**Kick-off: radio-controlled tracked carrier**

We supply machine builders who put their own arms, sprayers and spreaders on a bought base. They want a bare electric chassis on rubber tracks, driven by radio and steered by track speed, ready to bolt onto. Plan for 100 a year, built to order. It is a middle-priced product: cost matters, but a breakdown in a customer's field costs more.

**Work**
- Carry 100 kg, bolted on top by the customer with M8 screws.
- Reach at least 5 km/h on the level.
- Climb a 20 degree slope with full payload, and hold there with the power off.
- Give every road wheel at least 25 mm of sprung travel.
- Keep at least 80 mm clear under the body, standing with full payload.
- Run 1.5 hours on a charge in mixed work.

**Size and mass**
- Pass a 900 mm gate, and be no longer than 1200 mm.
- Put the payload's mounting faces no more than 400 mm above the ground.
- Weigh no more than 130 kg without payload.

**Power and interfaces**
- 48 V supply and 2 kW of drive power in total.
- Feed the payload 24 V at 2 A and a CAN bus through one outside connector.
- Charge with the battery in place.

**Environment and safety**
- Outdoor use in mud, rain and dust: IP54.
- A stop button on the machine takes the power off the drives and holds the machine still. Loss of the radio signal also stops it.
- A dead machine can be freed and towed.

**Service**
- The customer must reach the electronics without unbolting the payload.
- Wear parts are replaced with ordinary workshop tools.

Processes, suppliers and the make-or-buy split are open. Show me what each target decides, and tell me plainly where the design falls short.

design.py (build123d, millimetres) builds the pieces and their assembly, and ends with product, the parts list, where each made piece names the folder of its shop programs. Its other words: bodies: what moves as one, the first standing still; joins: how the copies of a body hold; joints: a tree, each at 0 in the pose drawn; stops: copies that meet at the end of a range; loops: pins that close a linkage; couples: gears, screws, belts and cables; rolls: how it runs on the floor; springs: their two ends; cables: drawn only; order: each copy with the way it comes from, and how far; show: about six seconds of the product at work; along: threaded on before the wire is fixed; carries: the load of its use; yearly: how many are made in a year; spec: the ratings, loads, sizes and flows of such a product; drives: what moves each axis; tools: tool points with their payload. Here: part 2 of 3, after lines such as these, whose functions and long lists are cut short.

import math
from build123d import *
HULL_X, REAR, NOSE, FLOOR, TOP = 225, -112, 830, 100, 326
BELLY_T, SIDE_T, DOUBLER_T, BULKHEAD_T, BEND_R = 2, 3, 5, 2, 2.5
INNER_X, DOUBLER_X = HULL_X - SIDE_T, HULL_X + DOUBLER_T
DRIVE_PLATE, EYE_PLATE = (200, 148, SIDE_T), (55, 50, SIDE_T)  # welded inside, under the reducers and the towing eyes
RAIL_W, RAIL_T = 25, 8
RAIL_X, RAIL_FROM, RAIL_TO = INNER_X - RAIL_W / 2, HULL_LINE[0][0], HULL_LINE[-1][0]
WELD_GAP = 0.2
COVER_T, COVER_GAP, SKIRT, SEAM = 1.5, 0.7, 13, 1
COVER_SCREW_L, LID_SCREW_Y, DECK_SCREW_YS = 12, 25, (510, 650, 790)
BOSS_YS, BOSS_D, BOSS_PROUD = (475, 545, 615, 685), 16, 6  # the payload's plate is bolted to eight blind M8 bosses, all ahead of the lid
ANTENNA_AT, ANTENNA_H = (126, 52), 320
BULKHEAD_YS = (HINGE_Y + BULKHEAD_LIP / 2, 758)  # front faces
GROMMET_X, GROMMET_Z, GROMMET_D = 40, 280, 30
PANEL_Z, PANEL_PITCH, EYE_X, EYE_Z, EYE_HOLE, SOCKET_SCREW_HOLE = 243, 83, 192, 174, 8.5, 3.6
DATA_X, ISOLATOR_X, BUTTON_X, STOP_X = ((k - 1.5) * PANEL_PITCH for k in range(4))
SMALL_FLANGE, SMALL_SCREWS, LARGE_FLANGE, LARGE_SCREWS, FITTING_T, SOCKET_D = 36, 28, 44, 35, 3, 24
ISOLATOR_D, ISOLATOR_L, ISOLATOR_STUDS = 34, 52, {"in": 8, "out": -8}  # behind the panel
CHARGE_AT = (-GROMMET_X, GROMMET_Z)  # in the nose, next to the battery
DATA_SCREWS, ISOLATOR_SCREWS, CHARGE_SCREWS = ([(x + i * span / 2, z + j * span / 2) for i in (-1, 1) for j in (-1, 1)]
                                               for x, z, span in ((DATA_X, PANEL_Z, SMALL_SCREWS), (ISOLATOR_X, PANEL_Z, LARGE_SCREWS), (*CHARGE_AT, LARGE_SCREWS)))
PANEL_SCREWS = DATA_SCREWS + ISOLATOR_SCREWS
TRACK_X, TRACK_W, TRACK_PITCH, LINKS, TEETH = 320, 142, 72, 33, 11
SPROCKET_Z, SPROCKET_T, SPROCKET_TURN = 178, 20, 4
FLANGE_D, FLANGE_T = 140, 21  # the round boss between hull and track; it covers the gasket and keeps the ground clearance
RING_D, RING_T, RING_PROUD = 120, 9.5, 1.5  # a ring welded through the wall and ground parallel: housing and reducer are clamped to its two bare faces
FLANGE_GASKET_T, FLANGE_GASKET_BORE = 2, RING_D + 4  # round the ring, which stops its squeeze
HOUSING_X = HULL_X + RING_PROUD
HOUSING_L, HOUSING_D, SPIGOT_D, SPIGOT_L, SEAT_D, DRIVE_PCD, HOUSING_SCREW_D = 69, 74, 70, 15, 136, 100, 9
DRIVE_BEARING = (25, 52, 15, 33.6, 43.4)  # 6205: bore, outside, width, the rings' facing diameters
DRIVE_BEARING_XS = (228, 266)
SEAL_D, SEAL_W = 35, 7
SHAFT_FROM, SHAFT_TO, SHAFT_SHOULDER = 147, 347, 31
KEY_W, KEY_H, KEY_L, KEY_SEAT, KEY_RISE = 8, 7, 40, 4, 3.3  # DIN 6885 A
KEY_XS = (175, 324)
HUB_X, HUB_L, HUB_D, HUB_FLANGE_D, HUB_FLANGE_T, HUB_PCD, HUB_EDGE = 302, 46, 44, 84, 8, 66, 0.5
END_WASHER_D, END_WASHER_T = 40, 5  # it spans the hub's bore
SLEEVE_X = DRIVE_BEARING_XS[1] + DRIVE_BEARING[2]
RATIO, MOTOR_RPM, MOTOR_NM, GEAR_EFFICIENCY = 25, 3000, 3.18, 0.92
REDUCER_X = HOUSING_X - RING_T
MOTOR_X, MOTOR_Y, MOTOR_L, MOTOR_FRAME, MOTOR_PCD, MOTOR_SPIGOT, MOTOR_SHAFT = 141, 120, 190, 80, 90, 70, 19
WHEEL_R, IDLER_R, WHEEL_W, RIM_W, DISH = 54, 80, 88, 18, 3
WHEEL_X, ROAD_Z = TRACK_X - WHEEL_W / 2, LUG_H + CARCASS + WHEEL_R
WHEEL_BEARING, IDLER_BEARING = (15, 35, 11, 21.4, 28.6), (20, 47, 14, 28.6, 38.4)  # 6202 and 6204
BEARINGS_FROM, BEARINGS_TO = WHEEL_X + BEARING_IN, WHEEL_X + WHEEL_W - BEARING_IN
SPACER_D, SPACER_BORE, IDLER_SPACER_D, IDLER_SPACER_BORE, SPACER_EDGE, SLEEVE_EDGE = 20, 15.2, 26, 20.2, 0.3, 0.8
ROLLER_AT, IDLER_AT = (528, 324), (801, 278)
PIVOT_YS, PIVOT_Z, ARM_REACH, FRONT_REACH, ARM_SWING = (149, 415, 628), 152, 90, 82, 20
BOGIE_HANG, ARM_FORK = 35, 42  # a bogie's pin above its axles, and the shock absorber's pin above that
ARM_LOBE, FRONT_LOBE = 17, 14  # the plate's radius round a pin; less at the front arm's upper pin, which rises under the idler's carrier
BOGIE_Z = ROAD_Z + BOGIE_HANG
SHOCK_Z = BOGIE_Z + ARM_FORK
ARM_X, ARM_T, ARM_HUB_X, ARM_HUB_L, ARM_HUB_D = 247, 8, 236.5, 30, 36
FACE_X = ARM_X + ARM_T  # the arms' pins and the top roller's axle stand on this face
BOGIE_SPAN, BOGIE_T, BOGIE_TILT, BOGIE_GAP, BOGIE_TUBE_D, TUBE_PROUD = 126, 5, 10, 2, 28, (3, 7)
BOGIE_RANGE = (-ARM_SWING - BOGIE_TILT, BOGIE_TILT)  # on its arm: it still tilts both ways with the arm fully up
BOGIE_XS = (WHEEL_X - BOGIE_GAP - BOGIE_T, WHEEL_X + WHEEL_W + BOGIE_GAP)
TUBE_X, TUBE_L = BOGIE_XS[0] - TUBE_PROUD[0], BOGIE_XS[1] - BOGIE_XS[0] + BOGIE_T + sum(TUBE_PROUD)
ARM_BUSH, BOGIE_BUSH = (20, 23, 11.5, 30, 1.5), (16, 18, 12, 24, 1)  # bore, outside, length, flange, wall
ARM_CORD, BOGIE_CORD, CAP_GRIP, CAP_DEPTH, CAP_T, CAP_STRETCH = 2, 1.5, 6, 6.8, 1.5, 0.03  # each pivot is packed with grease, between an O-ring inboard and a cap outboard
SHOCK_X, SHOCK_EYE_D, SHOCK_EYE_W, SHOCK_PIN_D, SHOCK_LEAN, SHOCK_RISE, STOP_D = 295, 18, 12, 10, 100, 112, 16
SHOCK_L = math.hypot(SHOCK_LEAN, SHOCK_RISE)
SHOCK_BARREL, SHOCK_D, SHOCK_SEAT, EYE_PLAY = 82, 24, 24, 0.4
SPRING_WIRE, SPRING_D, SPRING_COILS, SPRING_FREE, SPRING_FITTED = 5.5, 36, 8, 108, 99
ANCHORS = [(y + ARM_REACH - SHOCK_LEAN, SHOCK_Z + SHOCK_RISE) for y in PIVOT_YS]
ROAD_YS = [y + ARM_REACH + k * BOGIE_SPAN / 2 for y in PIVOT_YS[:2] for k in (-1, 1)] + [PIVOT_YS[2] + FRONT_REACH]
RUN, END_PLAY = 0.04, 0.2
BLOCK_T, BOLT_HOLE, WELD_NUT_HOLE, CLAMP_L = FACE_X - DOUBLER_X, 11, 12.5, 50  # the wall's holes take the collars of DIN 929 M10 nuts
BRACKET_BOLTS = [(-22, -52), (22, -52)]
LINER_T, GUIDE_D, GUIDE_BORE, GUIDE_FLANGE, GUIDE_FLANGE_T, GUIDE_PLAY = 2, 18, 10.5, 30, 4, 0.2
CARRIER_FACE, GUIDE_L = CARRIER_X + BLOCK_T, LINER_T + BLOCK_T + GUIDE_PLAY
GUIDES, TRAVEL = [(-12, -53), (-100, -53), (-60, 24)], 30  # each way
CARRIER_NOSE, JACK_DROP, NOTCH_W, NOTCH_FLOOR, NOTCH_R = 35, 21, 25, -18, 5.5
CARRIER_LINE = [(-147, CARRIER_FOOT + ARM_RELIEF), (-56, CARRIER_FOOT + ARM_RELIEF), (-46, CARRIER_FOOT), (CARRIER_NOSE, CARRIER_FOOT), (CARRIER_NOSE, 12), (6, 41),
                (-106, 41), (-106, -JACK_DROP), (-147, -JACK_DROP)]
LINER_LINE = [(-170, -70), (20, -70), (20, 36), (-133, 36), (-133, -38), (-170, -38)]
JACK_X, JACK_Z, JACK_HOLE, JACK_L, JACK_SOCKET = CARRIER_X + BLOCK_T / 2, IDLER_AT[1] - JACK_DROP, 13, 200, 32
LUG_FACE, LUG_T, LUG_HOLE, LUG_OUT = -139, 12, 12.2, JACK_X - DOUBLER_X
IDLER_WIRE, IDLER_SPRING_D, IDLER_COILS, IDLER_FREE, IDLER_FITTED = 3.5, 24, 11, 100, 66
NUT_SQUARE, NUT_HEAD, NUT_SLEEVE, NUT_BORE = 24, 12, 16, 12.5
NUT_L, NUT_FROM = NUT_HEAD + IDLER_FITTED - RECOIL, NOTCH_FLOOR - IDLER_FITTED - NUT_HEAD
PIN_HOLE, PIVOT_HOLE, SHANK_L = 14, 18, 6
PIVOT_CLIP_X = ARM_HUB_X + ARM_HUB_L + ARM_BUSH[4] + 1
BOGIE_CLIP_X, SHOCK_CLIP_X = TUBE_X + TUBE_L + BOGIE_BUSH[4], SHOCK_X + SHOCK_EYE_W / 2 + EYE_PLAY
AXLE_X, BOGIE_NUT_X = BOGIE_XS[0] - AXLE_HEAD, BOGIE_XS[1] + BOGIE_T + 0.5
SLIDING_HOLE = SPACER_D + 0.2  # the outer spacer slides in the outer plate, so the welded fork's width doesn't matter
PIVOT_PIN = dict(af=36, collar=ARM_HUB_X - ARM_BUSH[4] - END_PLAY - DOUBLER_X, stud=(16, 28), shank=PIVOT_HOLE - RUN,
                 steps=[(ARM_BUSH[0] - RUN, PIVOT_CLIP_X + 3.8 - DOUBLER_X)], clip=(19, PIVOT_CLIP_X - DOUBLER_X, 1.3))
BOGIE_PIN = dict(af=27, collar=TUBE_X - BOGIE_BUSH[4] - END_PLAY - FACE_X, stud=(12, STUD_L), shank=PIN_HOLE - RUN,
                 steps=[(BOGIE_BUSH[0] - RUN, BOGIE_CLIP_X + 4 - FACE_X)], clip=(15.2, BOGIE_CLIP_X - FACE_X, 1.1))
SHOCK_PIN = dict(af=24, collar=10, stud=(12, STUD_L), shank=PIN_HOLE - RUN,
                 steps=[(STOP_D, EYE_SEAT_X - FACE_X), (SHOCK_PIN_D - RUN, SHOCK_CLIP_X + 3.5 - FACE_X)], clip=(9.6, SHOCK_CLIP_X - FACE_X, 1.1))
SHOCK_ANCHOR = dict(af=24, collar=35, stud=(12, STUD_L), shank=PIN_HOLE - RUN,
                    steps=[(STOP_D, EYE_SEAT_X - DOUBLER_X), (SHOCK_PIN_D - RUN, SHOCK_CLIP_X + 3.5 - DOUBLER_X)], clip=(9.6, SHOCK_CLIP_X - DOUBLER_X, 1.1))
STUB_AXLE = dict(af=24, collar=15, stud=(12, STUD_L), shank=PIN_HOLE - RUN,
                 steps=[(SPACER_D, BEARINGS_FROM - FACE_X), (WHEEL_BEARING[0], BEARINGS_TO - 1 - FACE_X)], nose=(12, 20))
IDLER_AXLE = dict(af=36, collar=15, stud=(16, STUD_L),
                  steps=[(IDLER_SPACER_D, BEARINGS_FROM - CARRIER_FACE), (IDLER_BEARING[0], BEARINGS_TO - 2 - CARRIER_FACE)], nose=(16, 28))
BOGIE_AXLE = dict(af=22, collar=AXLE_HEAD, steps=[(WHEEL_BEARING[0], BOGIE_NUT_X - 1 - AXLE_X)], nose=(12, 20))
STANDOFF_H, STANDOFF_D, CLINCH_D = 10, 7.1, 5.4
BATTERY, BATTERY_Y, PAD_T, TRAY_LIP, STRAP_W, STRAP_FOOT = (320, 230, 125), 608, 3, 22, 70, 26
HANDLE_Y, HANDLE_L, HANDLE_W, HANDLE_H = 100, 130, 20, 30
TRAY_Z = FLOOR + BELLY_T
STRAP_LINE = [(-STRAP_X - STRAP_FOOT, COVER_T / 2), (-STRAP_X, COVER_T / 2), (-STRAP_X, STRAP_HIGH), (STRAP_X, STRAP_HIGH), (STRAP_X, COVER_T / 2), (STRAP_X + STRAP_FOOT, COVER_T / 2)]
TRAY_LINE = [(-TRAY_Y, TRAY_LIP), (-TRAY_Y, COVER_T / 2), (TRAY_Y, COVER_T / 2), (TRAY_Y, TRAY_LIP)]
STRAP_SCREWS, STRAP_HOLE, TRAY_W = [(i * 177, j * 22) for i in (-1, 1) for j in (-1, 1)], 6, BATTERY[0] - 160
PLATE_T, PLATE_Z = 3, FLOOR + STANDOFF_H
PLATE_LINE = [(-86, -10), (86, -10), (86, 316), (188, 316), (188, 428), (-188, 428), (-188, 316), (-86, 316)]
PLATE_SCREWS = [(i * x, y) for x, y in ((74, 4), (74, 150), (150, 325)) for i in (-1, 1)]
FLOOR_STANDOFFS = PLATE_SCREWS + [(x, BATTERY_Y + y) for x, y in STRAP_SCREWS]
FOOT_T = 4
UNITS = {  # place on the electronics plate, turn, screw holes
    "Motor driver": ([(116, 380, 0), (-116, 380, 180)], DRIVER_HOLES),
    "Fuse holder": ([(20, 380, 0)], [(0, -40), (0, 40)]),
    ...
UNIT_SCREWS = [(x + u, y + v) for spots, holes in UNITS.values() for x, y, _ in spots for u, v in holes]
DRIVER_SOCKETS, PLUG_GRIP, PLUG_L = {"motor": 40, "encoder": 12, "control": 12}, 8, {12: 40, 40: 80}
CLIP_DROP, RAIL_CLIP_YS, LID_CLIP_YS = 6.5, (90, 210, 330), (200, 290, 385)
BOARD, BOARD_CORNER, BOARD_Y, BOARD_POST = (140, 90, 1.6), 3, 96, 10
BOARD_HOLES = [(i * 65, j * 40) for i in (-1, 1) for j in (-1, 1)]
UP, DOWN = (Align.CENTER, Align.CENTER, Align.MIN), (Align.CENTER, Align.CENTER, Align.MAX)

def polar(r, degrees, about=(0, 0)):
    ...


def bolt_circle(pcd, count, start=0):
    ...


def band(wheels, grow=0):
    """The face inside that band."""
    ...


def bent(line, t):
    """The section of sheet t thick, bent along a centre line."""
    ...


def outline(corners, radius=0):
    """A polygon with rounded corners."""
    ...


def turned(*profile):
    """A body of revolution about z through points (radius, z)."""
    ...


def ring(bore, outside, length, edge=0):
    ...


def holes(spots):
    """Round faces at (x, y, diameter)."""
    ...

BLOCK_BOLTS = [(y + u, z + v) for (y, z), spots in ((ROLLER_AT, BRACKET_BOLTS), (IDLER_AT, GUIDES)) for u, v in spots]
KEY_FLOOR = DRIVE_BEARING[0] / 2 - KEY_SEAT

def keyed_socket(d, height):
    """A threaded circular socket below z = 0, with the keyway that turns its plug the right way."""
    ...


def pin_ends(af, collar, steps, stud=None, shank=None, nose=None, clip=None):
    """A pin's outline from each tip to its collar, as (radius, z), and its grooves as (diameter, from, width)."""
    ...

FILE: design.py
def pin(sizes):
    front, back, grooves = pin_ends(**sizes)
    with BuildPart() as body:
        add(turned((0, back[0][1]), *back, *front[::-1], (0, front[0][1])))
        with BuildSketch():
            RegularPolygon(sizes["af"] / 2, 6, major_radius=False)
        extrude(amount=WHEEL_W * 2, both=True, mode=Mode.INTERSECT)
        for d, start, width in grooves:
            with Locations((0, 0, start)):
                add(ring(d, 2 * sizes["af"], width), mode=Mode.SUBTRACT)
    return body.part


def make_pivot_pin():
    return pin(PIVOT_PIN)


def make_bogie_pin():
    return pin(BOGIE_PIN)


def make_shock_pin():
    return pin(SHOCK_PIN)


def make_shock_anchor():
    return pin(SHOCK_ANCHOR)


def make_stub_axle():
    return pin(STUB_AXLE)


def make_idler_axle():
    return pin(IDLER_AXLE)


def make_bogie_axle():
    return pin(BOGIE_AXLE)


BOGIE_ARM_PINS, FRONT_ARM_PINS = ([(reach, z - PIVOT_Z), (ARM_REACH, SHOCK_Z - PIVOT_Z)] for reach, z in ((ARM_REACH, BOGIE_Z), (FRONT_REACH, ROAD_Z)))


def arm(pins, window, upper_lobe):
    """A swing arm from its pivot, with the bogie's pin or the axle, and above it the shock absorber's pin"""
    with BuildPart() as plate:
        with BuildSketch():
            add(band([(0, 0, ARM_HUB_D / 2 + 9)] + [(*pins[0], ARM_LOBE), (*pins[1], upper_lobe)]))
            add(holes([(0, 0, ARM_HUB_D + WELD_GAP), window] + [(u, v, PIN_HOLE) for u, v in pins]), mode=Mode.SUBTRACT)
        extrude(amount=ARM_T)
    return plate.part


def make_bogie_arm():
    return arm(BOGIE_ARM_PINS, (54, -10, 24), ARM_LOBE)


def make_front_arm():
    return arm(FRONT_ARM_PINS, (56, -22, 32), FRONT_LOBE)


def make_arm_hub():
    return ring(ARM_BUSH[1], ARM_HUB_D, ARM_HUB_L, SLEEVE_EDGE)


def make_bogie_tube():
    return ring(BOGIE_BUSH[1], BOGIE_TUBE_D, TUBE_L, SLEEVE_EDGE)


def end_cap(d):
    """Stretched over the end of a hub, which lies at z = 0"""
    inner, outer, top = (1 - CAP_STRETCH) * d / 2, d / 2 + CAP_T, CAP_DEPTH + CAP_T
    return turned((inner, -CAP_GRIP), (outer, -CAP_GRIP), (outer, top - 1), (outer - 1, top), (0, top), (0, CAP_DEPTH), (inner, CAP_DEPTH))


BOGIE_AXLES = [(side * BOGIE_SPAN / 2, -BOGIE_HANG) for side in (-1, 1)]


def horn(end, side):
    """The corners of the horn that meets the shock absorber's pin at one end of the tilt, from the notch outward."""
    reach, away = ARM_FORK, 90 - end - side * 90
    flank = [polar(STOP_D / 2, away, polar(r, 90 - end)) for r in (reach - 9, reach + 6)]
    return [*flank, polar(13, away, flank[1]), (side * 30, -3)]


def bogie_plate(axle_hole, horns):
    """A balance beam from its pivot. The inner one has the horns"""
    with BuildPart() as plate:
        with BuildSketch() as shape:
            for axle in BOGIE_AXLES:
                add(band([(0, 0, BOGIE_TUBE_D / 2 + 8), (*axle, 17)]))
            if horns:
                add(outline(horn(BOGIE_RANGE[1], 1)[::-1] + horn(BOGIE_RANGE[0], -1), 2.5))
            fillet(shape.vertices().filter_by(lambda v: abs(v.X) < 0.01 and v.Y < 0), 20)
            add(holes([(0, 0, BOGIE_TUBE_D + WELD_GAP)] + [(*axle, axle_hole) for axle in BOGIE_AXLES]), mode=Mode.SUBTRACT)
        extrude(amount=BOGIE_T)
    return plate.part


def make_inner_bogie_plate():
    return bogie_plate(SPACER_BORE, True)


def make_outer_bogie_plate():
    return bogie_plate(SLIDING_HOLE, False)


# The shock absorber is drawn along z from its lower eye, whose pin lies along x
EYE_TURNED = Vector(BOGIE_ARM_PINS[1]).rotate(Axis.Z, ARM_SWING) + (PIVOT_YS[0], PIVOT_Z) - ANCHORS[0]  # from the anchor, at full bump
STROKE, SHOCK_TURN = SHOCK_L - EYE_TURNED.length, EYE_TURNED.get_angle(Vector(SHOCK_LEAN, -SHOCK_RISE))
BARREL_Z = SHOCK_L - SHOCK_BARREL


def shock_eye(z, toward):
    with BuildPart(mode=Mode.PRIVATE) as eye:
        with BuildSketch(Plane.YZ):
            with Locations((0, z)):
                Circle(SHOCK_EYE_D / 2)  # the preload nut's thread passes over it
                with Locations((0, toward * 11)):
                    Rectangle(14, 22)
                Circle(SHOCK_PIN_D / 2, mode=Mode.SUBTRACT)
        extrude(amount=SHOCK_EYE_W / 2, both=True)
    return eye.part


def make_shock_rod():
    with BuildPart() as rod:
        add(turned((0, SHOCK_SEAT - 5), (12, SHOCK_SEAT - 5), (19, SHOCK_SEAT - 3), (19, SHOCK_SEAT), (5, SHOCK_SEAT), (5, BARREL_Z + 8), (8.97, BARREL_Z + 8), (8.97, BARREL_Z + 18), (0, BARREL_Z + 18)))
        add(shock_eye(0, 1))
    return rod.part


def make_shock_barrel():
    with BuildPart() as barrel:
        add(turned((5.03, BARREL_Z), (SHOCK_D / 2 - 1, BARREL_Z), (SHOCK_D / 2, BARREL_Z + 1), (SHOCK_D / 2, SHOCK_L - 15), (SHOCK_D / 2 - 2, SHOCK_L - 13), (0, SHOCK_L - 13),
                   (0, SHOCK_L - 23), (9, SHOCK_L - 23), (9, BARREL_Z + 8), (5.03, BARREL_Z + 8)))
        add(shock_eye(SHOCK_L, -1))
    return barrel.part


def make_shock_buffer():
    return turned((5, SHOCK_SEAT), (12, SHOCK_SEAT), (10, BARREL_Z - STROKE), (5, BARREL_Z - STROKE))


def make_preload_nut():
    with BuildPart() as nut:
        add(ring(SHOCK_D, 39, 7, 0.5))
        with PolarLocations(20.5, 6):
            Box(5, 5, 7, align=UP, mode=Mode.SUBTRACT)  # for a hook spanner
    return nut.part


def make_suspension_spring():
    return ring(SPRING_D - 2 * SPRING_WIRE, SPRING_D, SPRING_FITTED)


def bracket_outline():
    return band([(*BRACKET_BOLTS[0], 14), (*BRACKET_BOLTS[1], 14), (0, 0, 18)])


def make_roller_bracket():
    with BuildPart() as bracket:
        with BuildSketch():
            add(bracket_outline())
            add(holes([(0, 0, 12)] + [(u, v, BOLT_HOLE) for u, v in BRACKET_BOLTS]), mode=Mode.SUBTRACT)  # M12 for the axle
        extrude(amount=BLOCK_T)
        with Locations((0, 0, BLOCK_T)):
            Cylinder(PIN_HOLE / 2, SHANK_L + 1, align=DOWN, mode=Mode.SUBTRACT)
    return bracket.part


def carrier_outline():
    return outline(CARRIER_LINE, 8).face()


def carrier_slots():
    with BuildSketch(mode=Mode.PRIVATE) as slots:
        with Locations(*GUIDES):
            SlotOverall(2 * TRAVEL + GUIDE_D, GUIDE_D + GUIDE_PLAY)
    return slots.sketch


def carrier_notch():
    """Room for the spring and its nut; the corners are relieved, so that the spring's seat is flat."""
    with BuildSketch(mode=Mode.PRIVATE) as notch:
        with Locations((NOTCH_FLOOR, -JACK_DROP)):
            Rectangle(NOTCH_FLOOR - CARRIER_LINE[0][0] + 2 * NOTCH_R, NOTCH_W, align=(Align.MAX, Align.CENTER))
            with Locations((-NOTCH_R, 0)):
                SlotCenterToCenter(IDLER_SPRING_D, 2 * NOTCH_R, rotation=90)
    return notch.face()


def make_idler_carrier():
    with BuildPart() as carrier:
        with BuildSketch():
            add(carrier_outline())
            add([carrier_slots(), carrier_notch()], mode=Mode.SUBTRACT)
            Circle(8, mode=Mode.SUBTRACT)  # M16 for the axle
        extrude(amount=BLOCK_T)
        with Locations(Plane((NOTCH_FLOOR, -JACK_DROP, BLOCK_T / 2), z_dir=(1, 0, 0))):
            Cylinder(JACK_HOLE / 2, CARRIER_NOSE - NOTCH_FLOOR, align=UP, mode=Mode.SUBTRACT)
    return carrier.part


def make_carrier_liner():
    with BuildPart() as liner:
        with BuildSketch():
            add(outline(LINER_LINE, 8))
            add(holes((u, v, GUIDE_D + GUIDE_PLAY) for u, v in GUIDES), mode=Mode.SUBTRACT)
        extrude(amount=LINER_T)
    return liner.part


GUIDE_EDGE, GUIDE_TOP = 0.5, GUIDE_L + GUIDE_FLANGE_T
GUIDE_LINE = [(GUIDE_D / 2 - GUIDE_EDGE, 0), (GUIDE_D / 2, GUIDE_EDGE), (GUIDE_D / 2, GUIDE_L), (GUIDE_FLANGE / 2 - GUIDE_EDGE, GUIDE_L), (GUIDE_FLANGE / 2, GUIDE_L + GUIDE_EDGE),
              (GUIDE_FLANGE / 2, GUIDE_TOP - GUIDE_EDGE), (GUIDE_FLANGE / 2 - GUIDE_EDGE, GUIDE_TOP)]


def make_carrier_guide():
    with BuildPart() as guide:
        add(turned((0, 0), *GUIDE_LINE, (0, GUIDE_TOP)))
        Hole(GUIDE_BORE / 2)
    return guide.part


NUT_LINE = [(NUT_SLEEVE / 2 - 0.5, NUT_L), (NUT_SLEEVE / 2, NUT_L - 0.5), (NUT_SLEEVE / 2, NUT_HEAD)]


def make_tension_nut():
    """The square head keeps it from turning and seats the spring; the sleeve guides the spring and stops the carrier."""
    with BuildPart() as nut:
        Box(NUT_SQUARE, NUT_SQUARE, NUT_HEAD, align=UP)
        add(turned((0, NUT_L), *NUT_LINE, (0, NUT_HEAD)))
        Hole(6)  # M12
        with Locations((0, 0, NUT_HEAD)):
            Cylinder(NUT_BORE / 2, NUT_L, align=UP, mode=Mode.SUBTRACT)
        with Locations(Plane((0, 0, NUT_HEAD / 2), z_dir=(1, 0, 0))):
            Cylinder(3, NUT_SQUARE, align=UP, mode=Mode.SUBTRACT)  # M6 for the lock screw
    return nut.part


def make_idler_spring():
    return ring(IDLER_SPRING_D - 2 * IDLER_WIRE, IDLER_SPRING_D, IDLER_FITTED)


# ---------------------------------------------------------------- battery and electrics

def make_battery_tray():
    with BuildPart() as tray:
        with BuildSketch(Plane.YZ):
            add(bent(TRAY_LINE, COVER_T))
        extrude(amount=TRAY_W / 2, both=True)
    return tray.part


def make_battery_strap():
    with BuildPart() as strap:
        with BuildSketch(Plane.XZ):
            add(bent(STRAP_LINE, COVER_T))
        extrude(amount=STRAP_W / 2, both=True)
        with Locations(*STRAP_SCREWS):
            Hole(STRAP_HOLE / 2)
    return strap.part


def pad(length, width, t):
    with BuildPart() as foam:
        with BuildSketch():
            RectangleRounded(length, width, 5)
        extrude(amount=t)
    return foam.part


def make_tray_pad():
    return pad(TRAY_W - 4, BATTERY[1] - 10, PAD_T)


def make_strap_pad():
    return pad(BATTERY[0] - 20, STRAP_W - 4, PAD_T)


BATTERY_POSTS = [(GROMMET_X, -70), (-GROMMET_X, -70), (-GROMMET_X, 70)]  # plus, minus, charging plug


def make_battery():
    with BuildPart() as pack:
        Box(*BATTERY, align=UP)
        fillet(pack.edges(), 5)
        with Locations(*[(x, y, BATTERY[2]) for x, y in BATTERY_POSTS]):
            Cylinder(11, 6, align=UP)
            Cylinder(5, 14, align=UP)
        for y in (-HANDLE_Y, HANDLE_Y):  # webbing handles
            with BuildSketch(Plane.XZ.offset(y)):
                with Locations((0, BATTERY[2])):
                    RectangleRounded(HANDLE_L, 2 * HANDLE_H, 22)
                    RectangleRounded(HANDLE_L - 4, 2 * HANDLE_H - 4, 20, mode=Mode.SUBTRACT)
            extrude(amount=HANDLE_W / 2, both=True)
    return pack.part


def make_electronics_plate():
    with BuildPart() as plate:
        with BuildSketch():
            add(outline(PLATE_LINE, 6))
            add(holes([(x, y, 5.5) for x, y in PLATE_SCREWS] + [(x, y, CLINCH_D) for x, y in UNIT_SCREWS] + [(x, BOARD_Y + y, 3) for x, y in BOARD_HOLES]), mode=Mode.SUBTRACT)
        extrude(amount=PLATE_T)
    return plate.part


def make_control_board():
    with BuildPart() as board:
        with BuildSketch():
            RectangleRounded(*BOARD[:2], BOARD_CORNER)
            add(holes((x, y, 3.2) for x, y in BOARD_HOLES), mode=Mode.SUBTRACT)
        extrude(amount=BOARD[2])
    return board.part


TERMINALS = {  # the top of each stud or socket, in its unit's coordinates
    "Motor driver": {"plus": (-46, -34, 48), "minus": (-35, -12, 48), "motor": (0, -21, 52), "encoder": (33, -35, 52), "control": (47, -14, 52)},
    "Fuse holder": {"in": (0, 24, 34), "out": (0, -24, 34)},
    "Busbar": {"battery": (0, 27, 30), "left": (0, 9, 30), "right": (0, -9, 30), "converter": (0, -27, 30)},
    "Precharge relay": {"in": (12, -12, 36), "out": (-12, 12, 36), "coil": (-12, -12, 36)},
    "Contactor": {"in": (0, -11, 70), "out": (0, 11, 70), "coil": (-14, 0, 62)},
    "Converter": {"plus": (22, 28, 40), "minus": (-6, 28, 40), "out": (-14, -28, 40), "enable": (26, -28, 40)},
    "Converter fuse": {"in": (0, 14, 30), "out": (0, -14, 30)},
    "Receiver": {"bus": (0, 6, 22), "aerial": (16, -4, 22)},
}


def unit(name, foot, case, stud):
    """A screwed-down electrical unit: foot plate, case and terminals."""
    with BuildPart(mode=Mode.PRIVATE) as body:
        with BuildSketch():
            RectangleRounded(*foot, 4)
            add(holes((x, y, 4.5) for x, y in UNITS[name][1]), mode=Mode.SUBTRACT)
        extrude(amount=FOOT_T)
        with BuildSketch():
            RectangleRounded(*case[:3])
        extrude(amount=case[3])
        for which, (x, y, z) in TERMINALS[name].items():
            with Locations((x, y, z)):
                if which in DRIVER_SOCKETS:
                    add(keyed_socket(DRIVER_SOCKETS[which], z))
                else:
                    Cylinder(stud / 2, z, align=DOWN)
    return body.part


def make_motor_driver():
    with BuildPart() as driver:
        add(unit("Motor driver", (140, 90), (114, 88, 3, 34), 12))
        with Locations((0, 23, 34)):
            with GridLocations(10, 0, 11, 1):
                Box(2.5, 38, 12, align=UP)
        with Locations((0, -21, 34)):
            Box(110, 44, 4, align=UP)
    return driver.part


def make_fuse_holder():
    with BuildPart() as holder:
        add(unit("Fuse holder", (28, 92), (26, 66, 3, 20), 8))
        with Locations((0, 0, 20)):
            Box(22, 62, 12, align=UP)  # cover
    return holder.part


def make_busbar():
    with BuildPart() as bar:
        add(unit("Busbar", (24, 92), (22, 68, 3, 14), 6))
        with Locations((0, 0, 14)):
            Box(18, 64, 14, align=UP)  # cover
    return bar.part


def make_precharge_relay():
    return unit("Precharge relay", (68, 44), (44, 42, 3, 30), 6)


def make_contactor():
    with BuildPart() as contactor:
        add(unit("Contactor", (68, 30), (42, 42, 20, 56), 8))
        with Locations((0, 0, 56)):
            Box(18, 36, 12, align=UP)  # cover over the main studs
    return contactor.part


def make_converter():
    with BuildPart() as converter:
        add(unit("Converter", (108, 74), (74, 72, 4, 28), 8))
        with Locations((0, 0, 28)):
            with GridLocations(8, 0, 9, 1):
                Box(2.5, 38, 7, align=UP)
    return converter.part


def make_converter_fuse():
    with BuildPart() as holder:
        add(unit("Converter fuse", (24, 68), (22, 42, 3, 22), 6))
        with Locations((0, 0, 22)):
            Box(5, 19, 10, align=UP)
    return holder.part


def make_receiver():
    return unit("Receiver", (72, 28), (48, 26, 3, 16), 7)


# ---------------------------------------------------------------- fittings, drawn from the face that they seat on

def flanged_fitting(flange, screws, shell, proud, body, depth):
    """A square flange with a round shell in front and a round body behind."""
    with BuildPart(mode=Mode.PRIVATE) as fitting:
        with BuildSketch():
            RectangleRounded(flange, flange, 4)
            with GridLocations(screws, screws, 2, 2):
                Circle(1.7, mode=Mode.SUBTRACT)
        extrude(amount=FITTING_T)
        Cylinder(shell / 2, proud, align=UP)
        Cylinder(body / 2, depth, align=DOWN)
    return fitting.part


def flanged_socket(flange, screws, shell, proud, poles):
    """Its live contacts lie deep in the insert's holes, out of a finger's reach."""
    with BuildPart() as socket:
        add(flanged_fitting(flange, screws, shell, proud, SOCKET_D, 20))
        with Locations((0, 0, proud)):
            Cylinder(shell / 2 - 3, proud - 4, align=DOWN, mode=Mode.SUBTRACT)
        with Locations((0, shell / 2 - 3, FITTING_T)):
            Box(3, 3, proud - 4, align=UP)  # key
        Cylinder(shell / 2 - 5, proud - 2, align=UP)
        with Locations((0, 0, FITTING_T)):
            with PolarLocations(4.5, poles, 180 / poles):
                Cylinder(1.3, proud, align=UP, mode=Mode.SUBTRACT)
    return socket.part


def make_data_socket():
    return flanged_socket(SMALL_FLANGE, SMALL_SCREWS, 26, 12, 4)


def make_charge_socket():
    return flanged_socket(LARGE_FLANGE, LARGE_SCREWS, 30, 16, 2)


def tethered_cap():
    """A knurled cap with the loop of its tether."""
    with BuildPart(mode=Mode.PRIVATE) as cap:
        add(turned((15, 5), (19, 5), (19, 20), (17, 22), (0, 22), (0, 16), (15, 16)))
        with Locations((0, 0, 7)):
            with PolarLocations(19.4, 18, 10):
                Cylinder(1.1, 11, align=UP, mode=Mode.SUBTRACT)
        with BuildSketch(Plane.XY.offset(9)):
            with Locations((0, -37)):
                SlotOverall(42, 22, rotation=90)
                SlotOverall(36, 16, rotation=90, mode=Mode.SUBTRACT)
        extrude(amount=3)
    return cap.part


def make_charge_cap():
    return tethered_cap()


STEM_D, STEM_Z, BIT, BIT_Z, KEY_PLAY = 12, 4, (8.5, 4, 4), 8, 0.05  # the isolator's bayonet


def make_isolator():
    (reach, wide, high), corner = BIT, (Align.MIN, Align.MIN, Align.CENTER)
    with BuildPart() as isolator:
        add(flanged_fitting(LARGE_FLANGE, LARGE_SCREWS, 30 - 2 * KEY_PLAY, 16, ISOLATOR_D, ISOLATOR_L - 2))
        with Locations(*[(x, 0) for x in ISOLATOR_STUDS.values()]):
            Cylinder(5, ISOLATOR_L, align=DOWN)  # booted studs
        with Locations((0, 0, STEM_Z)):
            Cylinder(STEM_D / 2 + KEY_PLAY, 16, align=UP, mode=Mode.SUBTRACT)
        with Locations((-wide / 2, -wide / 2, BIT_Z)):
            Box(reach + wide * 0.75, reach + wide * 0.75, high + 2 * KEY_PLAY, align=corner, mode=Mode.SUBTRACT)
    return isolator.part


def make_isolator_key():
    """A quarter turn cuts the battery off."""
    with BuildPart() as key:
        add(tethered_cap())
        with Locations((0, 0, STEM_Z)):
            Cylinder(STEM_D / 2, 16 - STEM_Z, align=UP)
        with Locations((0, 0, BIT_Z)):
            Box(*BIT, align=(Align.MIN, Align.CENTER, Align.CENTER))
    return key.part


def make_power_button():
    with BuildPart() as button:
        add(turned((0, -30), (8.5, -30), (8.5, -16), (9.5, -16), (9.5, 0), (12.5, 0), (12.5, 1), (11, 2.5), (7.5, 2.5), (7.5, 1), (7.2, 1), (7.2, 4), (6, 5), (0, 5)))
        with Locations((-4.75, 0, -30), (4.75, 0, -30)):
            Box(0.6, 2.8, 7, align=DOWN)
    return button.part


def make_button_nut():
    return hex_nut(19, 22, 3)


def make_stop_body():
    with BuildPart() as body:
        add(turned((0, -13), (11, -13), (11, 0), (14.75, 0), (14.75, 10), (13.75, 11), (9.15, 11), (9.15, 5), (0, 5)))
    return body.part


def make_stop_head():
    with BuildPart() as head:
        with Locations((0, 0, 20)):
            Cylinder(20, 19, align=UP)
        fillet(head.edges().group_by(Axis.Z)[-1], 9.5)
        fillet(head.edges().group_by(Axis.Z)[0], 1.5)
        with Locations((0, 0, 10)):
            Cylinder(9.15, 12, align=UP)
    return head.part


def make_stop_nut():
    with BuildPart() as nut:
        add(ring(22, 29, 6))
        with PolarLocations(14.5, 12):
            Cylinder(1.45, 6, align=UP, mode=Mode.SUBTRACT)
    return nut.part


def make_stop_contacts():
    with BuildPart() as contacts:
        with Locations((0, 0, -13)):
            Box(29.5, 29.5, 6, align=DOWN)
        with Locations((-5, 0, -19), (5, 0, -19)):
            Box(9.7, 38, 28, align=DOWN)
    return contacts.part


def make_towing_eye():
    with BuildPart() as eye:
        add(turned((0, -13), (3.3, -13), (4, -12.3), (4, 0), (10, 0), (10, 2.7), (2.3, 6), (0, 6)))
        with Locations((0, 0, 18)):
            Torus(14, 3.9, rotation=(90, 0, 0))
    return eye.part


def make_antenna_base():
    with BuildPart() as base:
        add(turned((0, -14), (5.5, -14), (6, -13.5), (6, 0), (22, 0), (22, 12), (9, 28), (0, 28)))
        fillet(base.edges().filter_by(GeomType.CIRCLE).filter_by(lambda e: abs(e.center().Z - 12) < 0.1), 8)
    return base.part


def make_antenna_whip():
    with BuildPart() as whip:
        add(turned((0, 28), (7, 28), (7, 40), (10, 43), (10, 64), (7, 68), (7, 130), (1.1, 138), (1.1, ANTENNA_H - 8), (2.2, ANTENNA_H - 7), (2.2, ANTENNA_H), (0, ANTENNA_H)))
        with Locations(*[(0, 0, 74 + 5 * k) for k in range(11)]):
            Torus(7, 1.8)  # the spring
    return whip.part


def make_cable_clip():
    with BuildPart() as clip:
        Box(18, 18, 1.5, align=DOWN)
        with BuildSketch(Plane.XZ):
            Rectangle(9, CLIP_DROP, align=(Align.CENTER, Align.MAX))
            with Locations((0, -CLIP_DROP)):
                Circle(4.5)
                Circle(3.1, mode=Mode.SUBTRACT)
                Rectangle(2.5, 5, align=(Align.CENTER, Align.MAX), mode=Mode.SUBTRACT)
        extrude(amount=4, both=True)
    return clip.part


def make_grommet():
    r = GROMMET_D / 2
    return turned((12, 2.2), (18.5, 2.2), (18.5, 0), (r, 0), (r, -BULKHEAD_T), (r + 1, -BULKHEAD_T), (r - 1, -BULKHEAD_T - 4), (12, -BULKHEAD_T - 4))


# ---------------------------------------------------------------- standard parts

def hexagon(af, height):
    with BuildPart(mode=Mode.PRIVATE) as head:
        with BuildSketch():
            RegularPolygon(af / 2, 6, major_radius=False)
        extrude(amount=height)
        add(turned((0, 0), (af * 0.6, 0), (af * 0.6, height - af * 0.06), (af * 0.5, height), (0, height)), mode=Mode.INTERSECT)
    return head.part


def screw(d, length, head, key=0):
    """A shank below z = 0 under any head, with a hexagon socket if it takes a key."""
    with BuildPart() as body:
        add(head)
        add(turned((0, -length), (d / 2 - 0.4, -length), (d / 2, 0.4 - length), (d / 2, 0), (0, 0)))
        if key:
            with BuildSketch(Plane.XY.offset(head.bounding_box().max.Z)):
                RegularPolygon(key / 2, 6, major_radius=False)
            extrude(amount=-0.5 * d, mode=Mode.SUBTRACT)
    return body.part


def cap_screw(d, length):
    r, key = {4: (3.5, 3), 5: (4.25, 4), 6: (5, 5), 8: (6.5, 6)}[d]
    return screw(d, length, turned((0, 0), (r, 0), (r, 0.9 * d), (r - 0.1 * d, d), (0, d)), key)


def button_screw(d, length):
    r, high, key = {3: (2.85, 1.65, 2), 4: (3.8, 2.2, 2.5), 8: (7, 4.4, 5)}[d]
    return screw(d, length, turned((0, 0), (r, 0), (r, 0.15 * high), (0.9 * r, 0.4 * high), (0.7 * r, 0.75 * high), (0.44 * r, high), (0, high)), key)


def countersunk_screw(length):
    return screw(4, length, turned((0, -2.48), (2, -2.48), (4.48, 0), (0, 0)), 2.5)


def set_screw(d, length, tip=0):
    """From its top face down; tip is the length of a nylon point."""
    r, edge, end = d / 2, 0.1 * d, length - tip
    with BuildPart() as body:
        add(turned((0, -end), (r - edge, -end), (r, edge - end), (r, -edge), (r - edge, 0), (0, 0)))
        Cylinder(r / 2, length, align=DOWN)
        with BuildSketch():
            RegularPolygon(r / 2, 6, major_radius=False)
        extrude(amount=-0.4 * d, mode=Mode.SUBTRACT)
    return body.part


def flanged(af, height, flange, edge):
    with BuildPart(mode=Mode.PRIVATE) as head:
        add(hexagon(af, height))
        add(turned((0, 0), (flange / 2, 0), (flange / 2, edge), (af / 2 - 0.2, edge + 0.22 * (flange - af)), (0, edge + 0.22 * (flange - af))))
    return head.part


def flange_bolt(d, length):
    return screw(d, length, flanged(*{8: (13, 8.1, 18, 1.2), 10: (15, 9.2, 22.3, 1.5)}[d]))


def bored(body, d):
    with BuildPart() as nut:
        add(body)
        Hole(d / 2)
    return nut.part


def flange_nut(d):
    return bored(flanged(*{8: (13, 8, 17.9, 1.2), 12: (18, 12, 26, 1.8), 16: (24, 16, 34.5, 2.4)}[d]), d)


def hex_nut(d, af, height):
    return bored(hexagon(af, height), d)


def lock_nut(d):
    af, body, height = {3: (5.5, 2.4, 4), 12: (18, 10.8, 14.4), 16: (24, 14.8, 19.6)}[d]
    with BuildPart() as nut:
        add(hexagon(af, body))
        add(turned((0, body), (0.47 * af, body), (0.47 * af, height - 0.1 * d), (0.4 * af, height), (0, height)))
        Hole(d / 2)
    return nut.part


def make_weld_nut():
    with BuildPart() as nut:
        add(hexagon(17, 8))
        Cylinder(WELD_NUT_HOLE / 2 - 0.05, 1.1, align=DOWN)
        Hole(5)
    return nut.part


def o_ring(bore, cord):
    with BuildPart() as seal:
        Torus((bore + cord) / 2, cord / 2)
    return seal.part


def make_clinch_nut():
    return turned((2, -0.9), (CLINCH_D / 2, -0.9), (CLINCH_D / 2, 0), (3.95, 0), (3.95, 2), (2, 2))


def make_board_post():
    with BuildPart() as post:
        add(screw(3, 6, hexagon(5.5, BOARD_POST)))
        with Locations((0, 0, BOARD_POST)):
            Hole(1.5, 6)
    return post.part


def make_key():
    with BuildPart() as key:
        with BuildSketch():
            SlotOverall(KEY_L, KEY_W)
        extrude(amount=KEY_H)
    return key.part


def bearing_inner(bore, outside, width, race, _):
    return turned((bore / 2, 0.3), (bore / 2 + 0.3, 0), (race / 2, 0), (race / 2, width), (bore / 2 + 0.3, width), (bore / 2, width - 0.3))


def bearing_outer(bore, outside, width, race, shoulder):
    """The outer ring, with the balls and seals as one band."""
    r = outside / 2
    return turned((race / 2 + 0.03, 0.3), (shoulder / 2, 0.3), (shoulder / 2, 0), (r - 0.3, 0), (r, 0.3), (r, width - 0.3), (r - 0.3, width), (shoulder / 2, width),
                  (shoulder / 2, width - 0.3), (race / 2 + 0.03, width - 0.3))


def bush(bore, outside, length, flange, wall):
    return turned((bore / 2, wall - length), (outside / 2 - 0.2, wall - length), (outside / 2, wall - length + 0.6), (outside / 2, 0), (flange / 2, 0), (flange / 2, wall),
                  (bore / 2 + 0.5, wall), (bore / 2, wall - 0.5))


def make_shaft_seal():
    r, big = SEAL_D / 2, DRIVE_BEARING[1] / 2
    return turned((big - 0.6, 0), (big, 0.7), (big, 6.3), (big - 0.6, SEAL_W), (big - 2, SEAL_W), (big - 2.4, 2), (r + 2.1, 2), (r + 2.5, 6.2), (r + 1.6, 6.6), (r, 5),
                  (r + 1.4, 2), (r, 0.7), (r, 0.3), (r + 1.5, 0))


def shaft_circlip(groove, t, lug, back, gap):
    """DIN 471, sprung into its groove."""
    r = groove / 2
    with BuildPart() as clip:
        with BuildSketch():
            with Locations((0, 0.2 * back)):
                Circle(r + 0.8 * back)
            Rectangle(gap + 2 * lug, r + lug, align=(Align.CENTER, Align.MAX))
            Circle(r + lug, mode=Mode.INTERSECT)
            Circle(r, mode=Mode.SUBTRACT)
            Rectangle(gap, r + 2 * lug, align=(Align.CENTER, Align.MAX), mode=Mode.SUBTRACT)
            add(holes((s * (gap + lug) / 2, -math.sqrt((r + lug / 2) ** 2 - ((gap + lug) / 2) ** 2), lug / 2) for s in (-1, 1)), mode=Mode.SUBTRACT)
        extrude(amount=t)
    return clip.part

def bore_circlip(groove, t, lug, back, gap):
    """DIN 472, sprung into its groove."""
    r = groove / 2
    with BuildPart() as clip:
        with BuildSketch():
            Circle(r + back)
            with Locations((0, -0.2 * back)):
                Circle(r - 0.8 * back, mode=Mode.SUBTRACT)
            with Locations((0, -r)):
                Rectangle(gap + 10, 2 * lug)
            Circle(r, mode=Mode.INTERSECT)
            Rectangle(gap, 2 * r, align=(Align.CENTER, Align.MAX), mode=Mode.SUBTRACT)
            add(holes((s * (gap / 2 + 2.5), lug - r - 2.2, 2.5) for s in (-1, 1)), mode=Mode.SUBTRACT)
        extrude(amount=t)
    return clip.part


# ---------------------------------------------------------------- where each copy stands, on which body, and how it goes in

PLACES, BODIES, JOINS, JOINTS, STOPS, LOOPS, COUPLES, SPRINGS, ORDER = {}, {"frame": []}, [], [], [], [], [], [], []
SIDES = {1: "right", -1: "left"}
ABOVE, BELOW, AHEAD, BEHIND, ACROSS, ROLLING = (0, 0, 1), (0, 0, -1), (0, 1, 0), (0, -1, 0), (1, 0, 0), (-1, 0, 0)


def copy(piece, place, body="frame"):
    PLACES.setdefault(piece, []).append(place)
    name = f"{piece}-{len(PLACES[piece])}"
    BODIES.setdefault(body, []).append(name)
    return name


def copies(piece, shape):
    return [place * shape for place in PLACES[piece]]


def outward(s, x, y, z, turn=0):
    """On side s, z pointing away from the hull."""
    return Location(Plane((s * x, y, z), x_dir=(0, *polar(1, turn)), z_dir=(s, 0, 0)))


def inward(s, x, y, z):
    return Location(Plane((s * x, y, z), x_dir=AHEAD, z_dir=(-s, 0, 0)))


def upright(s, x, t, y=0, z=0):
    """A plate from x to x + t on side s, its own x forward and y up."""
    return Location(Plane((x if s > 0 else -x - t, y, z), x_dir=AHEAD, z_dir=ACROSS))


def facing(way, x, y, z, turn=0):
    """z along way, fore or aft, with y up."""
    return Location(Plane((x, y, z), x_dir=(-way[1], 0, 0), z_dir=way)) * Rot(0, 0, turn)


def put(names, way=None, travel=40):
    return {"put": [names] if isinstance(names, str) else list(names), **({"from": way, "travel": travel} if way else {})}


def reach_in(names, *moves):
    """Brought down through the hull's opening; the moves are counted from its place outward."""
    return {**put(names), "path": [*moves, (0, 0, 240)]}


def join(kind, first, *others):
    JOINS.extend([first, other, kind] for other in others)


def hinge(body, on, at, axis=ROLLING, **more):
    JOINTS.append({"name": body, "type": "hinge", "on": on, "moves": body, "at": at, "axis": axis, **more})


def fit_hull():
    belly = copy("Hull belly", Pos())
    sides = {s: copy("Hull side", upright(s, INNER_X, SIDE_T)) for s in SIDES}
    bulkheads = [copy("Bulkhead", Pos(0, y, TRAY_Z)) for y in BULKHEAD_YS]
    tray = copy("Battery tray", Pos(0, BATTERY_Y, TRAY_Z))
    standoffs = [copy("Floor standoff", Pos(x, y, FLOOR)) for x, y in FLOOR_STANDOFFS]
    join("press", belly, *standoffs)  # self-clinching, as are the nuts in the covers and the electronics plate
    join("weld", belly, *sides.values(), *bulkheads, tray)
    ORDER.extend([put(belly), put(standoffs, BELOW, 15), put(tray, ABOVE, 260), put(bulkheads, ABOVE, 260)])
    for s, side in sides.items():
        doubler = copy("Side doubler", upright(s, HULL_X, DOUBLER_T))
        drive_plate = copy("Drive plate", upright(s, INNER_X - DRIVE_PLATE[2], DRIVE_PLATE[2], 0, SPROCKET_Z))
        drive_ring = copy("Drive ring", outward(s, REDUCER_X, 0, SPROCKET_Z))
        eye_plate = copy("Eye plate", Location(Plane((s * INNER_X, REAR + BELLY_T, EYE_Z), x_dir=(-s, 0, 0), z_dir=AHEAD)))
        lug = copy("Tension lug", Location(Plane((s * DOUBLER_X, IDLER_AT[0] + LUG_FACE - LUG_T * (s > 0), JACK_Z), x_dir=(s, 0, 0), z_dir=(0, s, 0))))
        rail = copy("Payload rail", Pos(s * RAIL_X, RAIL_FROM, TOP - RAIL_T / 2))
        spacers = [copy("Cover spacer", Pos(s * RAIL_X, y, TOP)) for y in (LID_SCREW_Y, *DECK_SCREW_YS)]
        bosses = [copy("Payload boss", Pos(s * RAIL_X, y, TOP)) for y in BOSS_YS]
        nuts = [copy("Weld nut", inward(s, INNER_X, y, z)) for y, z in BLOCK_BOLTS]
        join("weld", side, doubler, drive_plate, drive_ring, eye_plate, rail, *bulkheads, *nuts)
        join("weld", drive_plate, drive_ring)
        join("weld", belly, eye_plate, rail)
        join("weld", doubler, lug)
        join("weld", rail, *bulkheads, *spacers, *bosses)
        wall = [put(side), put(nuts + [drive_plate], (-s, 0, 0), 20), put([doubler, drive_ring], (s, 0, 0)), put(lug, (s, 0, 0))]
        ORDER.extend([put(eye_plate, (s, 0, 0), 70), {"group": f"{SIDES[s]} wall", "steps": wall}, put(f"@{SIDES[s]} wall", (s, 0, 0)),
                      {"group": f"{SIDES[s]} rail", "steps": [put(rail), put(spacers + bosses, ABOVE)]}, put(f"@{SIDES[s]} rail", ABOVE)])
    for bulkhead, y, xs in zip(bulkheads, BULKHEAD_YS, ((GROMMET_X, -GROMMET_X), CHARGE_AT[:1])):
        grommets = [copy("Grommet", facing(AHEAD, x, y, GROMMET_Z)) for x in xs]
        join("snap", bulkhead, *grommets)
        ORDER.append(put(grommets, AHEAD, 15))
    for s in SIDES:
        pins = [copy("Pivot pin", outward(s, DOUBLER_X, y, PIVOT_Z)) for y in PIVOT_YS] + [copy("Shock anchor", outward(s, DOUBLER_X, y, z)) for y, z in ANCHORS]
        nuts = [copy("Pivot nut", inward(s, INNER_X, y, PIVOT_Z)) for y in PIVOT_YS] + [copy("Stud nut", inward(s, INNER_X, y, z)) for y, z in ANCHORS]
        ORDER.extend([put(pins, (s, 0, 0)), reach_in(nuts, (-s * 55, 0, 0))])


def fit_panel():
    panel = lambda x, z=PANEL_Z, off=0, turn=0: facing(BEHIND, x, REAR - off, z, turn)
    inside = lambda x, z=PANEL_Z, off=0: facing(AHEAD, x, REAR + BELLY_T + off, z)
    sockets = [copy("Data socket", panel(DATA_X)), copy("Power button", panel(BUTTON_X))]
    isolator = [copy("Isolator", panel(ISOLATOR_X)), copy("Isolator key", panel(ISOLATOR_X), "isolator key")]
    hinge("isolator key", "frame", (ISOLATOR_X, REAR, PANEL_Z), BEHIND, range=[0, 90], holds_by=isolator)  # by the switch's own detent
    stop = [copy("Stop body", panel(STOP_X)), copy("Stop head", panel(STOP_X))]
    eyes = [copy("Towing eye", panel(s * EYE_X, EYE_Z, turn=-s * 50)) for s in SIDES]
    nuts = [copy("Button nut", inside(BUTTON_X)), copy("Stop nut", inside(STOP_X))]
    eye_nuts = [reach_in(copy("Eye nut", inside(s * EYE_X, EYE_Z, EYE_PLATE[2])), (0, 90, 0), (-s * 30, 0, 0)) for s in SIDES]
    ORDER.extend([put(sockets + eyes, BEHIND, 45), put(isolator, BEHIND, 60), put(stop, BEHIND), reach_in(nuts, (0, 90, 0)), *eye_nuts,
                  reach_in(copy("Stop contacts", panel(STOP_X)), (0, 90, 0)), put([copy("Socket screw", panel(x, z, FITTING_T)) for x, z in PANEL_SCREWS], BEHIND, 30),
                  reach_in([copy("Socket nut", inside(x, z)) for x, z in PANEL_SCREWS], (0, 90, 0))])


def fit_charge_socket():
    nose = lambda x, z, off=0: facing(AHEAD, x, NOSE + off, z)
    ORDER.extend([put(copy("Charge socket", nose(*CHARGE_AT)), AHEAD, 30), put([copy("Socket screw", nose(x, z, FITTING_T)) for x, z in CHARGE_SCREWS], AHEAD, 30),
                  reach_in([copy("Socket nut", facing(BEHIND, x, NOSE - BELLY_T, z)) for x, z in CHARGE_SCREWS], (0, -40, 0)), put(copy("Charge cap", nose(*CHARGE_AT)), AHEAD, 20)])


def fit_drive(s):
    name, out = SIDES[s], (s, 0, 0)
    shaft_body, rotor_body = f"{name} sprocket", f"{name} rotor"
    fixed = lambda x, u=0, v=0: outward(s, x, u, SPROCKET_Z + v)
    keyed = lambda x: outward(s, x, 0, SPROCKET_Z, SPROCKET_TURN)
    housing, shaft = copy("Drive housing", fixed(HOUSING_X)), copy("Drive shaft", keyed(SHAFT_FROM), shaft_body)
    bearings = [(copy("Drive bearing outer", fixed(x)), copy("Drive bearing inner", fixed(x), shaft_body)) for x in DRIVE_BEARING_XS]
    clip, seal = copy("Housing circlip", fixed(SLEEVE_X)), copy("Shaft seal", inward(s, HOUSING_X + HOUSING_L - 2, 0, SPROCKET_Z))
    keys = [copy("Shaft key", keyed(x) * Location(Plane((KEY_FLOOR, 0, 0), x_dir=ABOVE, z_dir=ACROSS)), shaft_body) for x in KEY_XS]
    for outer, inner in bearings:
        join("press", housing, outer)
        join("press", shaft, inner)
    join("snap", housing, clip)
    join("press", housing, seal)
    ORDER.append({"group": f"{name} housing", "steps": [
        put(housing), put(bearings[0], out, 80), put(shaft, out, 160), put(bearings[1], out, 90), put(clip, out, 75), put(seal, out, 70),
        put(copy("Seal sleeve", keyed(SLEEVE_X), shaft_body), out, 75), put(keys, (0, *polar(1, SPROCKET_TURN)), 20)]})
    ORDER.extend([put(copy("Flange gasket", fixed(HULL_X - (FLANGE_GASKET_T - RING_PROUD) / 2)), out, 10), put(f"@{name} housing", out, 90)])

    motor = facing(AHEAD, s * MOTOR_X, MOTOR_Y, SPROCKET_Z)
    reducer = [copy("Reducer case", fixed(REDUCER_X)), copy("Reducer output", keyed(REDUCER_X), shaft_body), copy("Reducer input", facing(AHEAD, s * MOTOR_X, 0, SPROCKET_Z), rotor_body)]
    servo = [copy(piece, motor) for piece in ("Motor case", "Motor stator", "Brake coil", "Brake lever", "Encoder")] + [copy(piece, motor, rotor_body) for piece in ("Motor rotor", "Brake disc")]
    screws = [copy("Motor screw", motor * Pos(u, v, 8)) for u, v in bolt_circle(MOTOR_PCD, 4, 45)]
    ORDER.append({"group": f"{name} gearmotor", "steps": [put(reducer), put(servo, AHEAD, 45), put(screws, AHEAD, 200)]})
    ORDER.append(reach_in(f"@{name} gearmotor", (-s * 76, 0, 0), (0, 20, 0)))
    ORDER.append(put([copy("Housing screw", fixed(HOUSING_X + FLANGE_T, u, v)) for u, v in bolt_circle(DRIVE_PCD, 6)], out, 120))
    hinge(shaft_body, "frame", (s * TRACK_X, 0, SPROCKET_Z))
    hinge(rotor_body, "frame", (s * MOTOR_X, MOTOR_Y, SPROCKET_Z), (0, s, 0))
    COUPLES.append({"follows": rotor_body, "drive": shaft_body, "ratio": RATIO, "between": [reducer[2], reducer[1]], "unit": True})


def fit_sprocket(s):
    out, shaft_body, sprocket_x = (s, 0, 0), f"{SIDES[s]} sprocket", HUB_X + HUB_FLANGE_T
    keyed = lambda x: outward(s, x, 0, SPROCKET_Z, SPROCKET_TURN)
    hub, sprocket = copy("Sprocket hub", keyed(HUB_X), shaft_body), copy("Sprocket", keyed(sprocket_x), shaft_body)
    bolts = [copy("Sprocket bolt", keyed(sprocket_x + SPROCKET_T) * Pos(u, v), shaft_body) for u, v in bolt_circle(HUB_PCD, 6)]
    limiters = [copy("Sprocket sleeve", keyed(sprocket_x) * Pos(u, v), shaft_body) for u, v in bolt_circle(HUB_PCD, 6)]
    join("press", sprocket, *limiters)
    ORDER.extend([put(hub, out, 55), {"group": shaft_body, "steps": [put(sprocket), put(limiters, out, 25)]}, put(f"@{shaft_body}", out, 90), put(bolts, out, 45),
                  put(copy("End washer", keyed(HUB_X + HUB_L), shaft_body), out, 10), put(copy("End bolt", keyed(HUB_X + HUB_L + END_WASHER_T), shaft_body), out, 35)])


def build_wheel(s, piece, body, on, y, z, end_spacer=False):
    """A wheel with its bearings, built aside as a group of the body's name."""
    out, number = (s, 0, 0), 1 if s > 0 else 2
    kind, spacer_piece, width = ("Idler", "Idler spacer", IDLER_BEARING[2]) if piece == "Idler" else ("Wheel", "Bearing spacer", WHEEL_BEARING[2])
    rim = copy(piece, outward(s, WHEEL_X, y, z), body)
    seats = (BEARINGS_FROM, BEARINGS_TO - width)
    bearings = [(copy(f"{kind} bearing outer", outward(s, x, y, z), body), copy(f"{kind} bearing inner", outward(s, x, y, z), on)) for x in seats]
    waves = [copy(f"{kind} tolerance ring", outward(s, x + width / 2, y, z), body) for x in seats]
    spacer = copy(spacer_piece, outward(s, BEARINGS_FROM + width, y, z), on)
    clip = copy(f"{kind} circlip", outward(s, BEARINGS_TO, y, z), body)
    join("press", rim, *[outer for outer, _ in bearings])
    join("snap", rim, clip, *waves)
    steps = [put(rim), put(waves[0], out, 85), put(bearings[0], out, 85), put(spacer, out, 75), put(waves[1], out, 30), put(bearings[1], out, 30), put(clip, out, 15)]
    if end_spacer:
        steps.append(put(copy("End spacer", outward(s, WHEEL_X - BOGIE_GAP, y, z), on), (-s, 0, 0), 15))
    ORDER.append({"group": body, "steps": steps})
    hinge(body, on, (s * TRACK_X, y, z))
    COUPLES.append({"follows": body, "drive": f"{SIDES[s]} sprocket", "between": [rim, f"Sprocket-{number}"], "belt": f"Track-{number}"})
    return rim


def axle_nut(s, x, y, z, body, kind="Axle"):
    washer_t = 3 if kind == "Idler" else 2.5
    return [put(copy(f"{kind} washer", outward(s, x, y, z), body), (s, 0, 0), 30), put(copy(f"{kind} nut", outward(s, x + washer_t, y, z), body), (s, 0, 0), 30)]


def fit_stub_wheel(s, piece, body, on, y, z):
    build_wheel(s, piece, body, on, y, z)
    ORDER.extend([put(f"@{body}", (s, 0, 0), 110), *axle_nut(s, BEARINGS_TO, y, z, on, "Idler" if piece == "Idler" else "Axle")])


def bush_pair(s, kind, housing, x, length, y, z, body):
    """Both bushes of a pivot, and the O-ring that lies round the inboard one's flange."""
    near, far = copy(f"{kind} bush", inward(s, x, y, z), body), copy(f"{kind} bush", outward(s, x + length, y, z), body)
    gap = (ARM_BUSH if kind == "Arm" else BOGIE_BUSH)[4] + END_PLAY
    join("press", housing, near, far)
    return [put(near, (-s, 0, 0), 20), put(far, (s, 0, 0), 20), put(copy(f"{kind} seal", outward(s, x - gap / 2, y, z), body), (-s, 0, 0), 10)]


def fit_cap(s, kind, housing, x, y, z, body):
    cap = copy(f"{kind} cap", outward(s, x, y, z), body)
    join("press", housing, cap)
    ORDER.append(put(cap, (s, 0, 0), 20))


def fit_bogie(s, k, arm_body, pin_name, stop_pin):
    body, out, y = f"{SIDES[s]} bogie {k + 1}", (s, 0, 0), PIVOT_YS[k] + ARM_REACH
    inner, outer = (copy(piece, upright(s, x, BOGIE_T, y, BOGIE_Z), body) for piece, x in zip(("Inner bogie plate", "Outer bogie plate"), BOGIE_XS))
    tube = copy("Bogie tube", outward(s, TUBE_X, y, BOGIE_Z), body)
    join("weld", tube, inner, outer)
    hinge(body, arm_body, (s * TRACK_X, y, BOGIE_Z), ACROSS, range=BOGIE_RANGE, after={arm_body: 0.75 * ARM_SWING}, holds_by="load")  # a wheel that rises lifts the arm too
    STOPS.extend({"joint": body, "at": end, "between": [inner, stop_pin]} for end in BOGIE_RANGE)
    steps = [put(tube), put(inner, (-s, 0, 0), 15), put(outer, out, 15), *bush_pair(s, "Bogie", tube, TUBE_X, TUBE_L, y, BOGIE_Z, body)]
    for station in (2 * k, 2 * k + 1):
        wheel_body, wheel_y = f"{SIDES[s]} road wheel {station + 1}", ROAD_YS[station]
        build_wheel(s, "Road wheel", wheel_body, body, wheel_y, ROAD_Z, True)
        steps += [put(f"@{wheel_body}", BELOW, 90), put(copy("Bogie axle", outward(s, AXLE_X, wheel_y, ROAD_Z), body), (-s, 0, 0), 135),
                  put(copy("Outer spacer", outward(s, BEARINGS_TO, wheel_y, ROAD_Z), body), out, 45), *axle_nut(s, BOGIE_NUT_X, wheel_y, ROAD_Z, body)]
    clip = copy("Bogie circlip", outward(s, BOGIE_CLIP_X, y, BOGIE_Z), arm_body)
    join("snap", pin_name, clip)
    ORDER.extend([{"group": body, "steps": steps}, put(f"@{body}", out, 130), put(clip, out, 15)])
    fit_cap(s, "Bogie", tube, TUBE_X + TUBE_L, y, BOGIE_Z, body)


def fit_shock(s, k, arm_body, pin_name, anchor):
    barrel_body, rod_body, out = f"{SIDES[s]} shock {k + 1}", f"{SIDES[s]} shock rod {k + 1}", (s, 0, 0)
    low, high = Vector(s * SHOCK_X, PIVOT_YS[k] + ARM_REACH, SHOCK_Z), Vector(s * SHOCK_X, *ANCHORS[k])
    way = (high - low).normalized()
    place = Location(Plane(low, x_dir=ACROSS, z_dir=way))
    barrel, rod, buffer = copy("Shock barrel", place, barrel_body), copy("Shock rod", place, rod_body), copy("Shock buffer", place, rod_body)
    spring = copy("Suspension spring", place * Pos(0, 0, SHOCK_SEAT))
    nut = copy("Preload nut", place * Pos(0, 0, SHOCK_SEAT + SPRING_FITTED), barrel_body)
    clips = [copy("Shock circlip", outward(s, SHOCK_CLIP_X, p.Y, p.Z), body) for p, body in ((low, arm_body), (high, "frame"))]
    join("snap", pin_name, clips[0])
    join("snap", anchor, clips[1])
    hinge(barrel_body, "frame", tuple(high), ACROSS, range=[-0.5, SHOCK_TURN + 0.5])
    JOINTS.append({"name": rod_body, "type": "slide", "on": barrel_body, "moves": rod_body, "at": tuple(low), "axis": tuple(way), "range": [0, STROKE]})
    LOOPS.append({"between": [rod_body, arm_body], "at": tuple(low), "axis": ACROSS})
    STOPS.extend([{"joint": arm_body, "at": 0, "between": [rod, barrel]}, {"joint": arm_body, "at": ARM_SWING, "between": [buffer, barrel]}])
    SPRINGS.append({"copy": spring, "from": [rod_body, tuple(low + way * SHOCK_SEAT)], "to": [barrel_body, tuple(low + way * (SHOCK_SEAT + SPRING_FITTED))]})
    ORDER.extend([{"group": barrel_body, "steps": [put([barrel, rod, buffer]), put(spring, tuple(way), 120), put(nut, tuple(way), 45)]},
                  put(f"@{barrel_body}", out, 140), put(clips, out, 15)])


def fit_suspension(s):
    out, back = (s, 0, 0), (-s, 0, 0)
    for k, y in reversed(list(enumerate(PIVOT_YS))):
        body, number, single = f"{SIDES[s]} arm {k + 1}", k + (1 if s > 0 else 4), y == PIVOT_YS[-1]
        tip, eye = ((y + u, PIVOT_Z + v) for u, v in (FRONT_ARM_PINS if single else BOGIE_ARM_PINS))
        plate = copy("Front arm" if single else "Bogie arm", upright(s, ARM_X, ARM_T, y, PIVOT_Z), body)
        hub = copy("Arm hub", outward(s, ARM_HUB_X, y, PIVOT_Z), body)
        pins = [copy("Stub axle" if single else "Bogie pin", outward(s, FACE_X, *tip), body), copy("Shock pin", outward(s, FACE_X, *eye), body)]
        nuts = [copy("Stud nut", inward(s, ARM_X, *spot), body) for spot in (tip, eye)]
        clip = copy("Pivot circlip", outward(s, PIVOT_CLIP_X, y, PIVOT_Z))
        join("weld", plate, hub)
        join("snap", f"Pivot pin-{number}", clip)
        hinge(body, "frame", (s * FACE_X, y, PIVOT_Z), ACROSS, range=[0, ARM_SWING], holds_by="load")
        ORDER.extend([{"group": body, "steps": [put(plate), put(hub, out, 30), *bush_pair(s, "Arm", hub, ARM_HUB_X, ARM_HUB_L, y, PIVOT_Z, body), put(pins, out, 30), put(nuts, back, 20)]},
                      put(f"@{body}", out, 170), put(copy("Thrust washer", outward(s, PIVOT_CLIP_X - 1, y, PIVOT_Z)), out, 15), put(clip, out, 15)])
        fit_cap(s, "Arm", hub, ARM_HUB_X + ARM_HUB_L, y, PIVOT_Z, body)
        if single:
            fit_stub_wheel(s, "Road wheel", f"{SIDES[s]} road wheel 5", body, *tip)
        else:
            fit_bogie(s, k, body, pins[0], pins[1])
        fit_shock(s, k, body, pins[1], f"Shock anchor-{number}")


def fit_roller_bracket(s):
    out, (y, z) = (s, 0, 0), ROLLER_AT
    bolts = [copy("Clamp bolt", outward(s, FACE_X, y + u, z + v)) for u, v in BRACKET_BOLTS]
    ORDER.extend([put(copy("Roller bracket", Location(Plane((s * DOUBLER_X, y, z), x_dir=(0, s, 0), z_dir=out))), out), put(bolts, out, 60), put(copy("Stub axle", outward(s, FACE_X, y, z)), out, 30)])
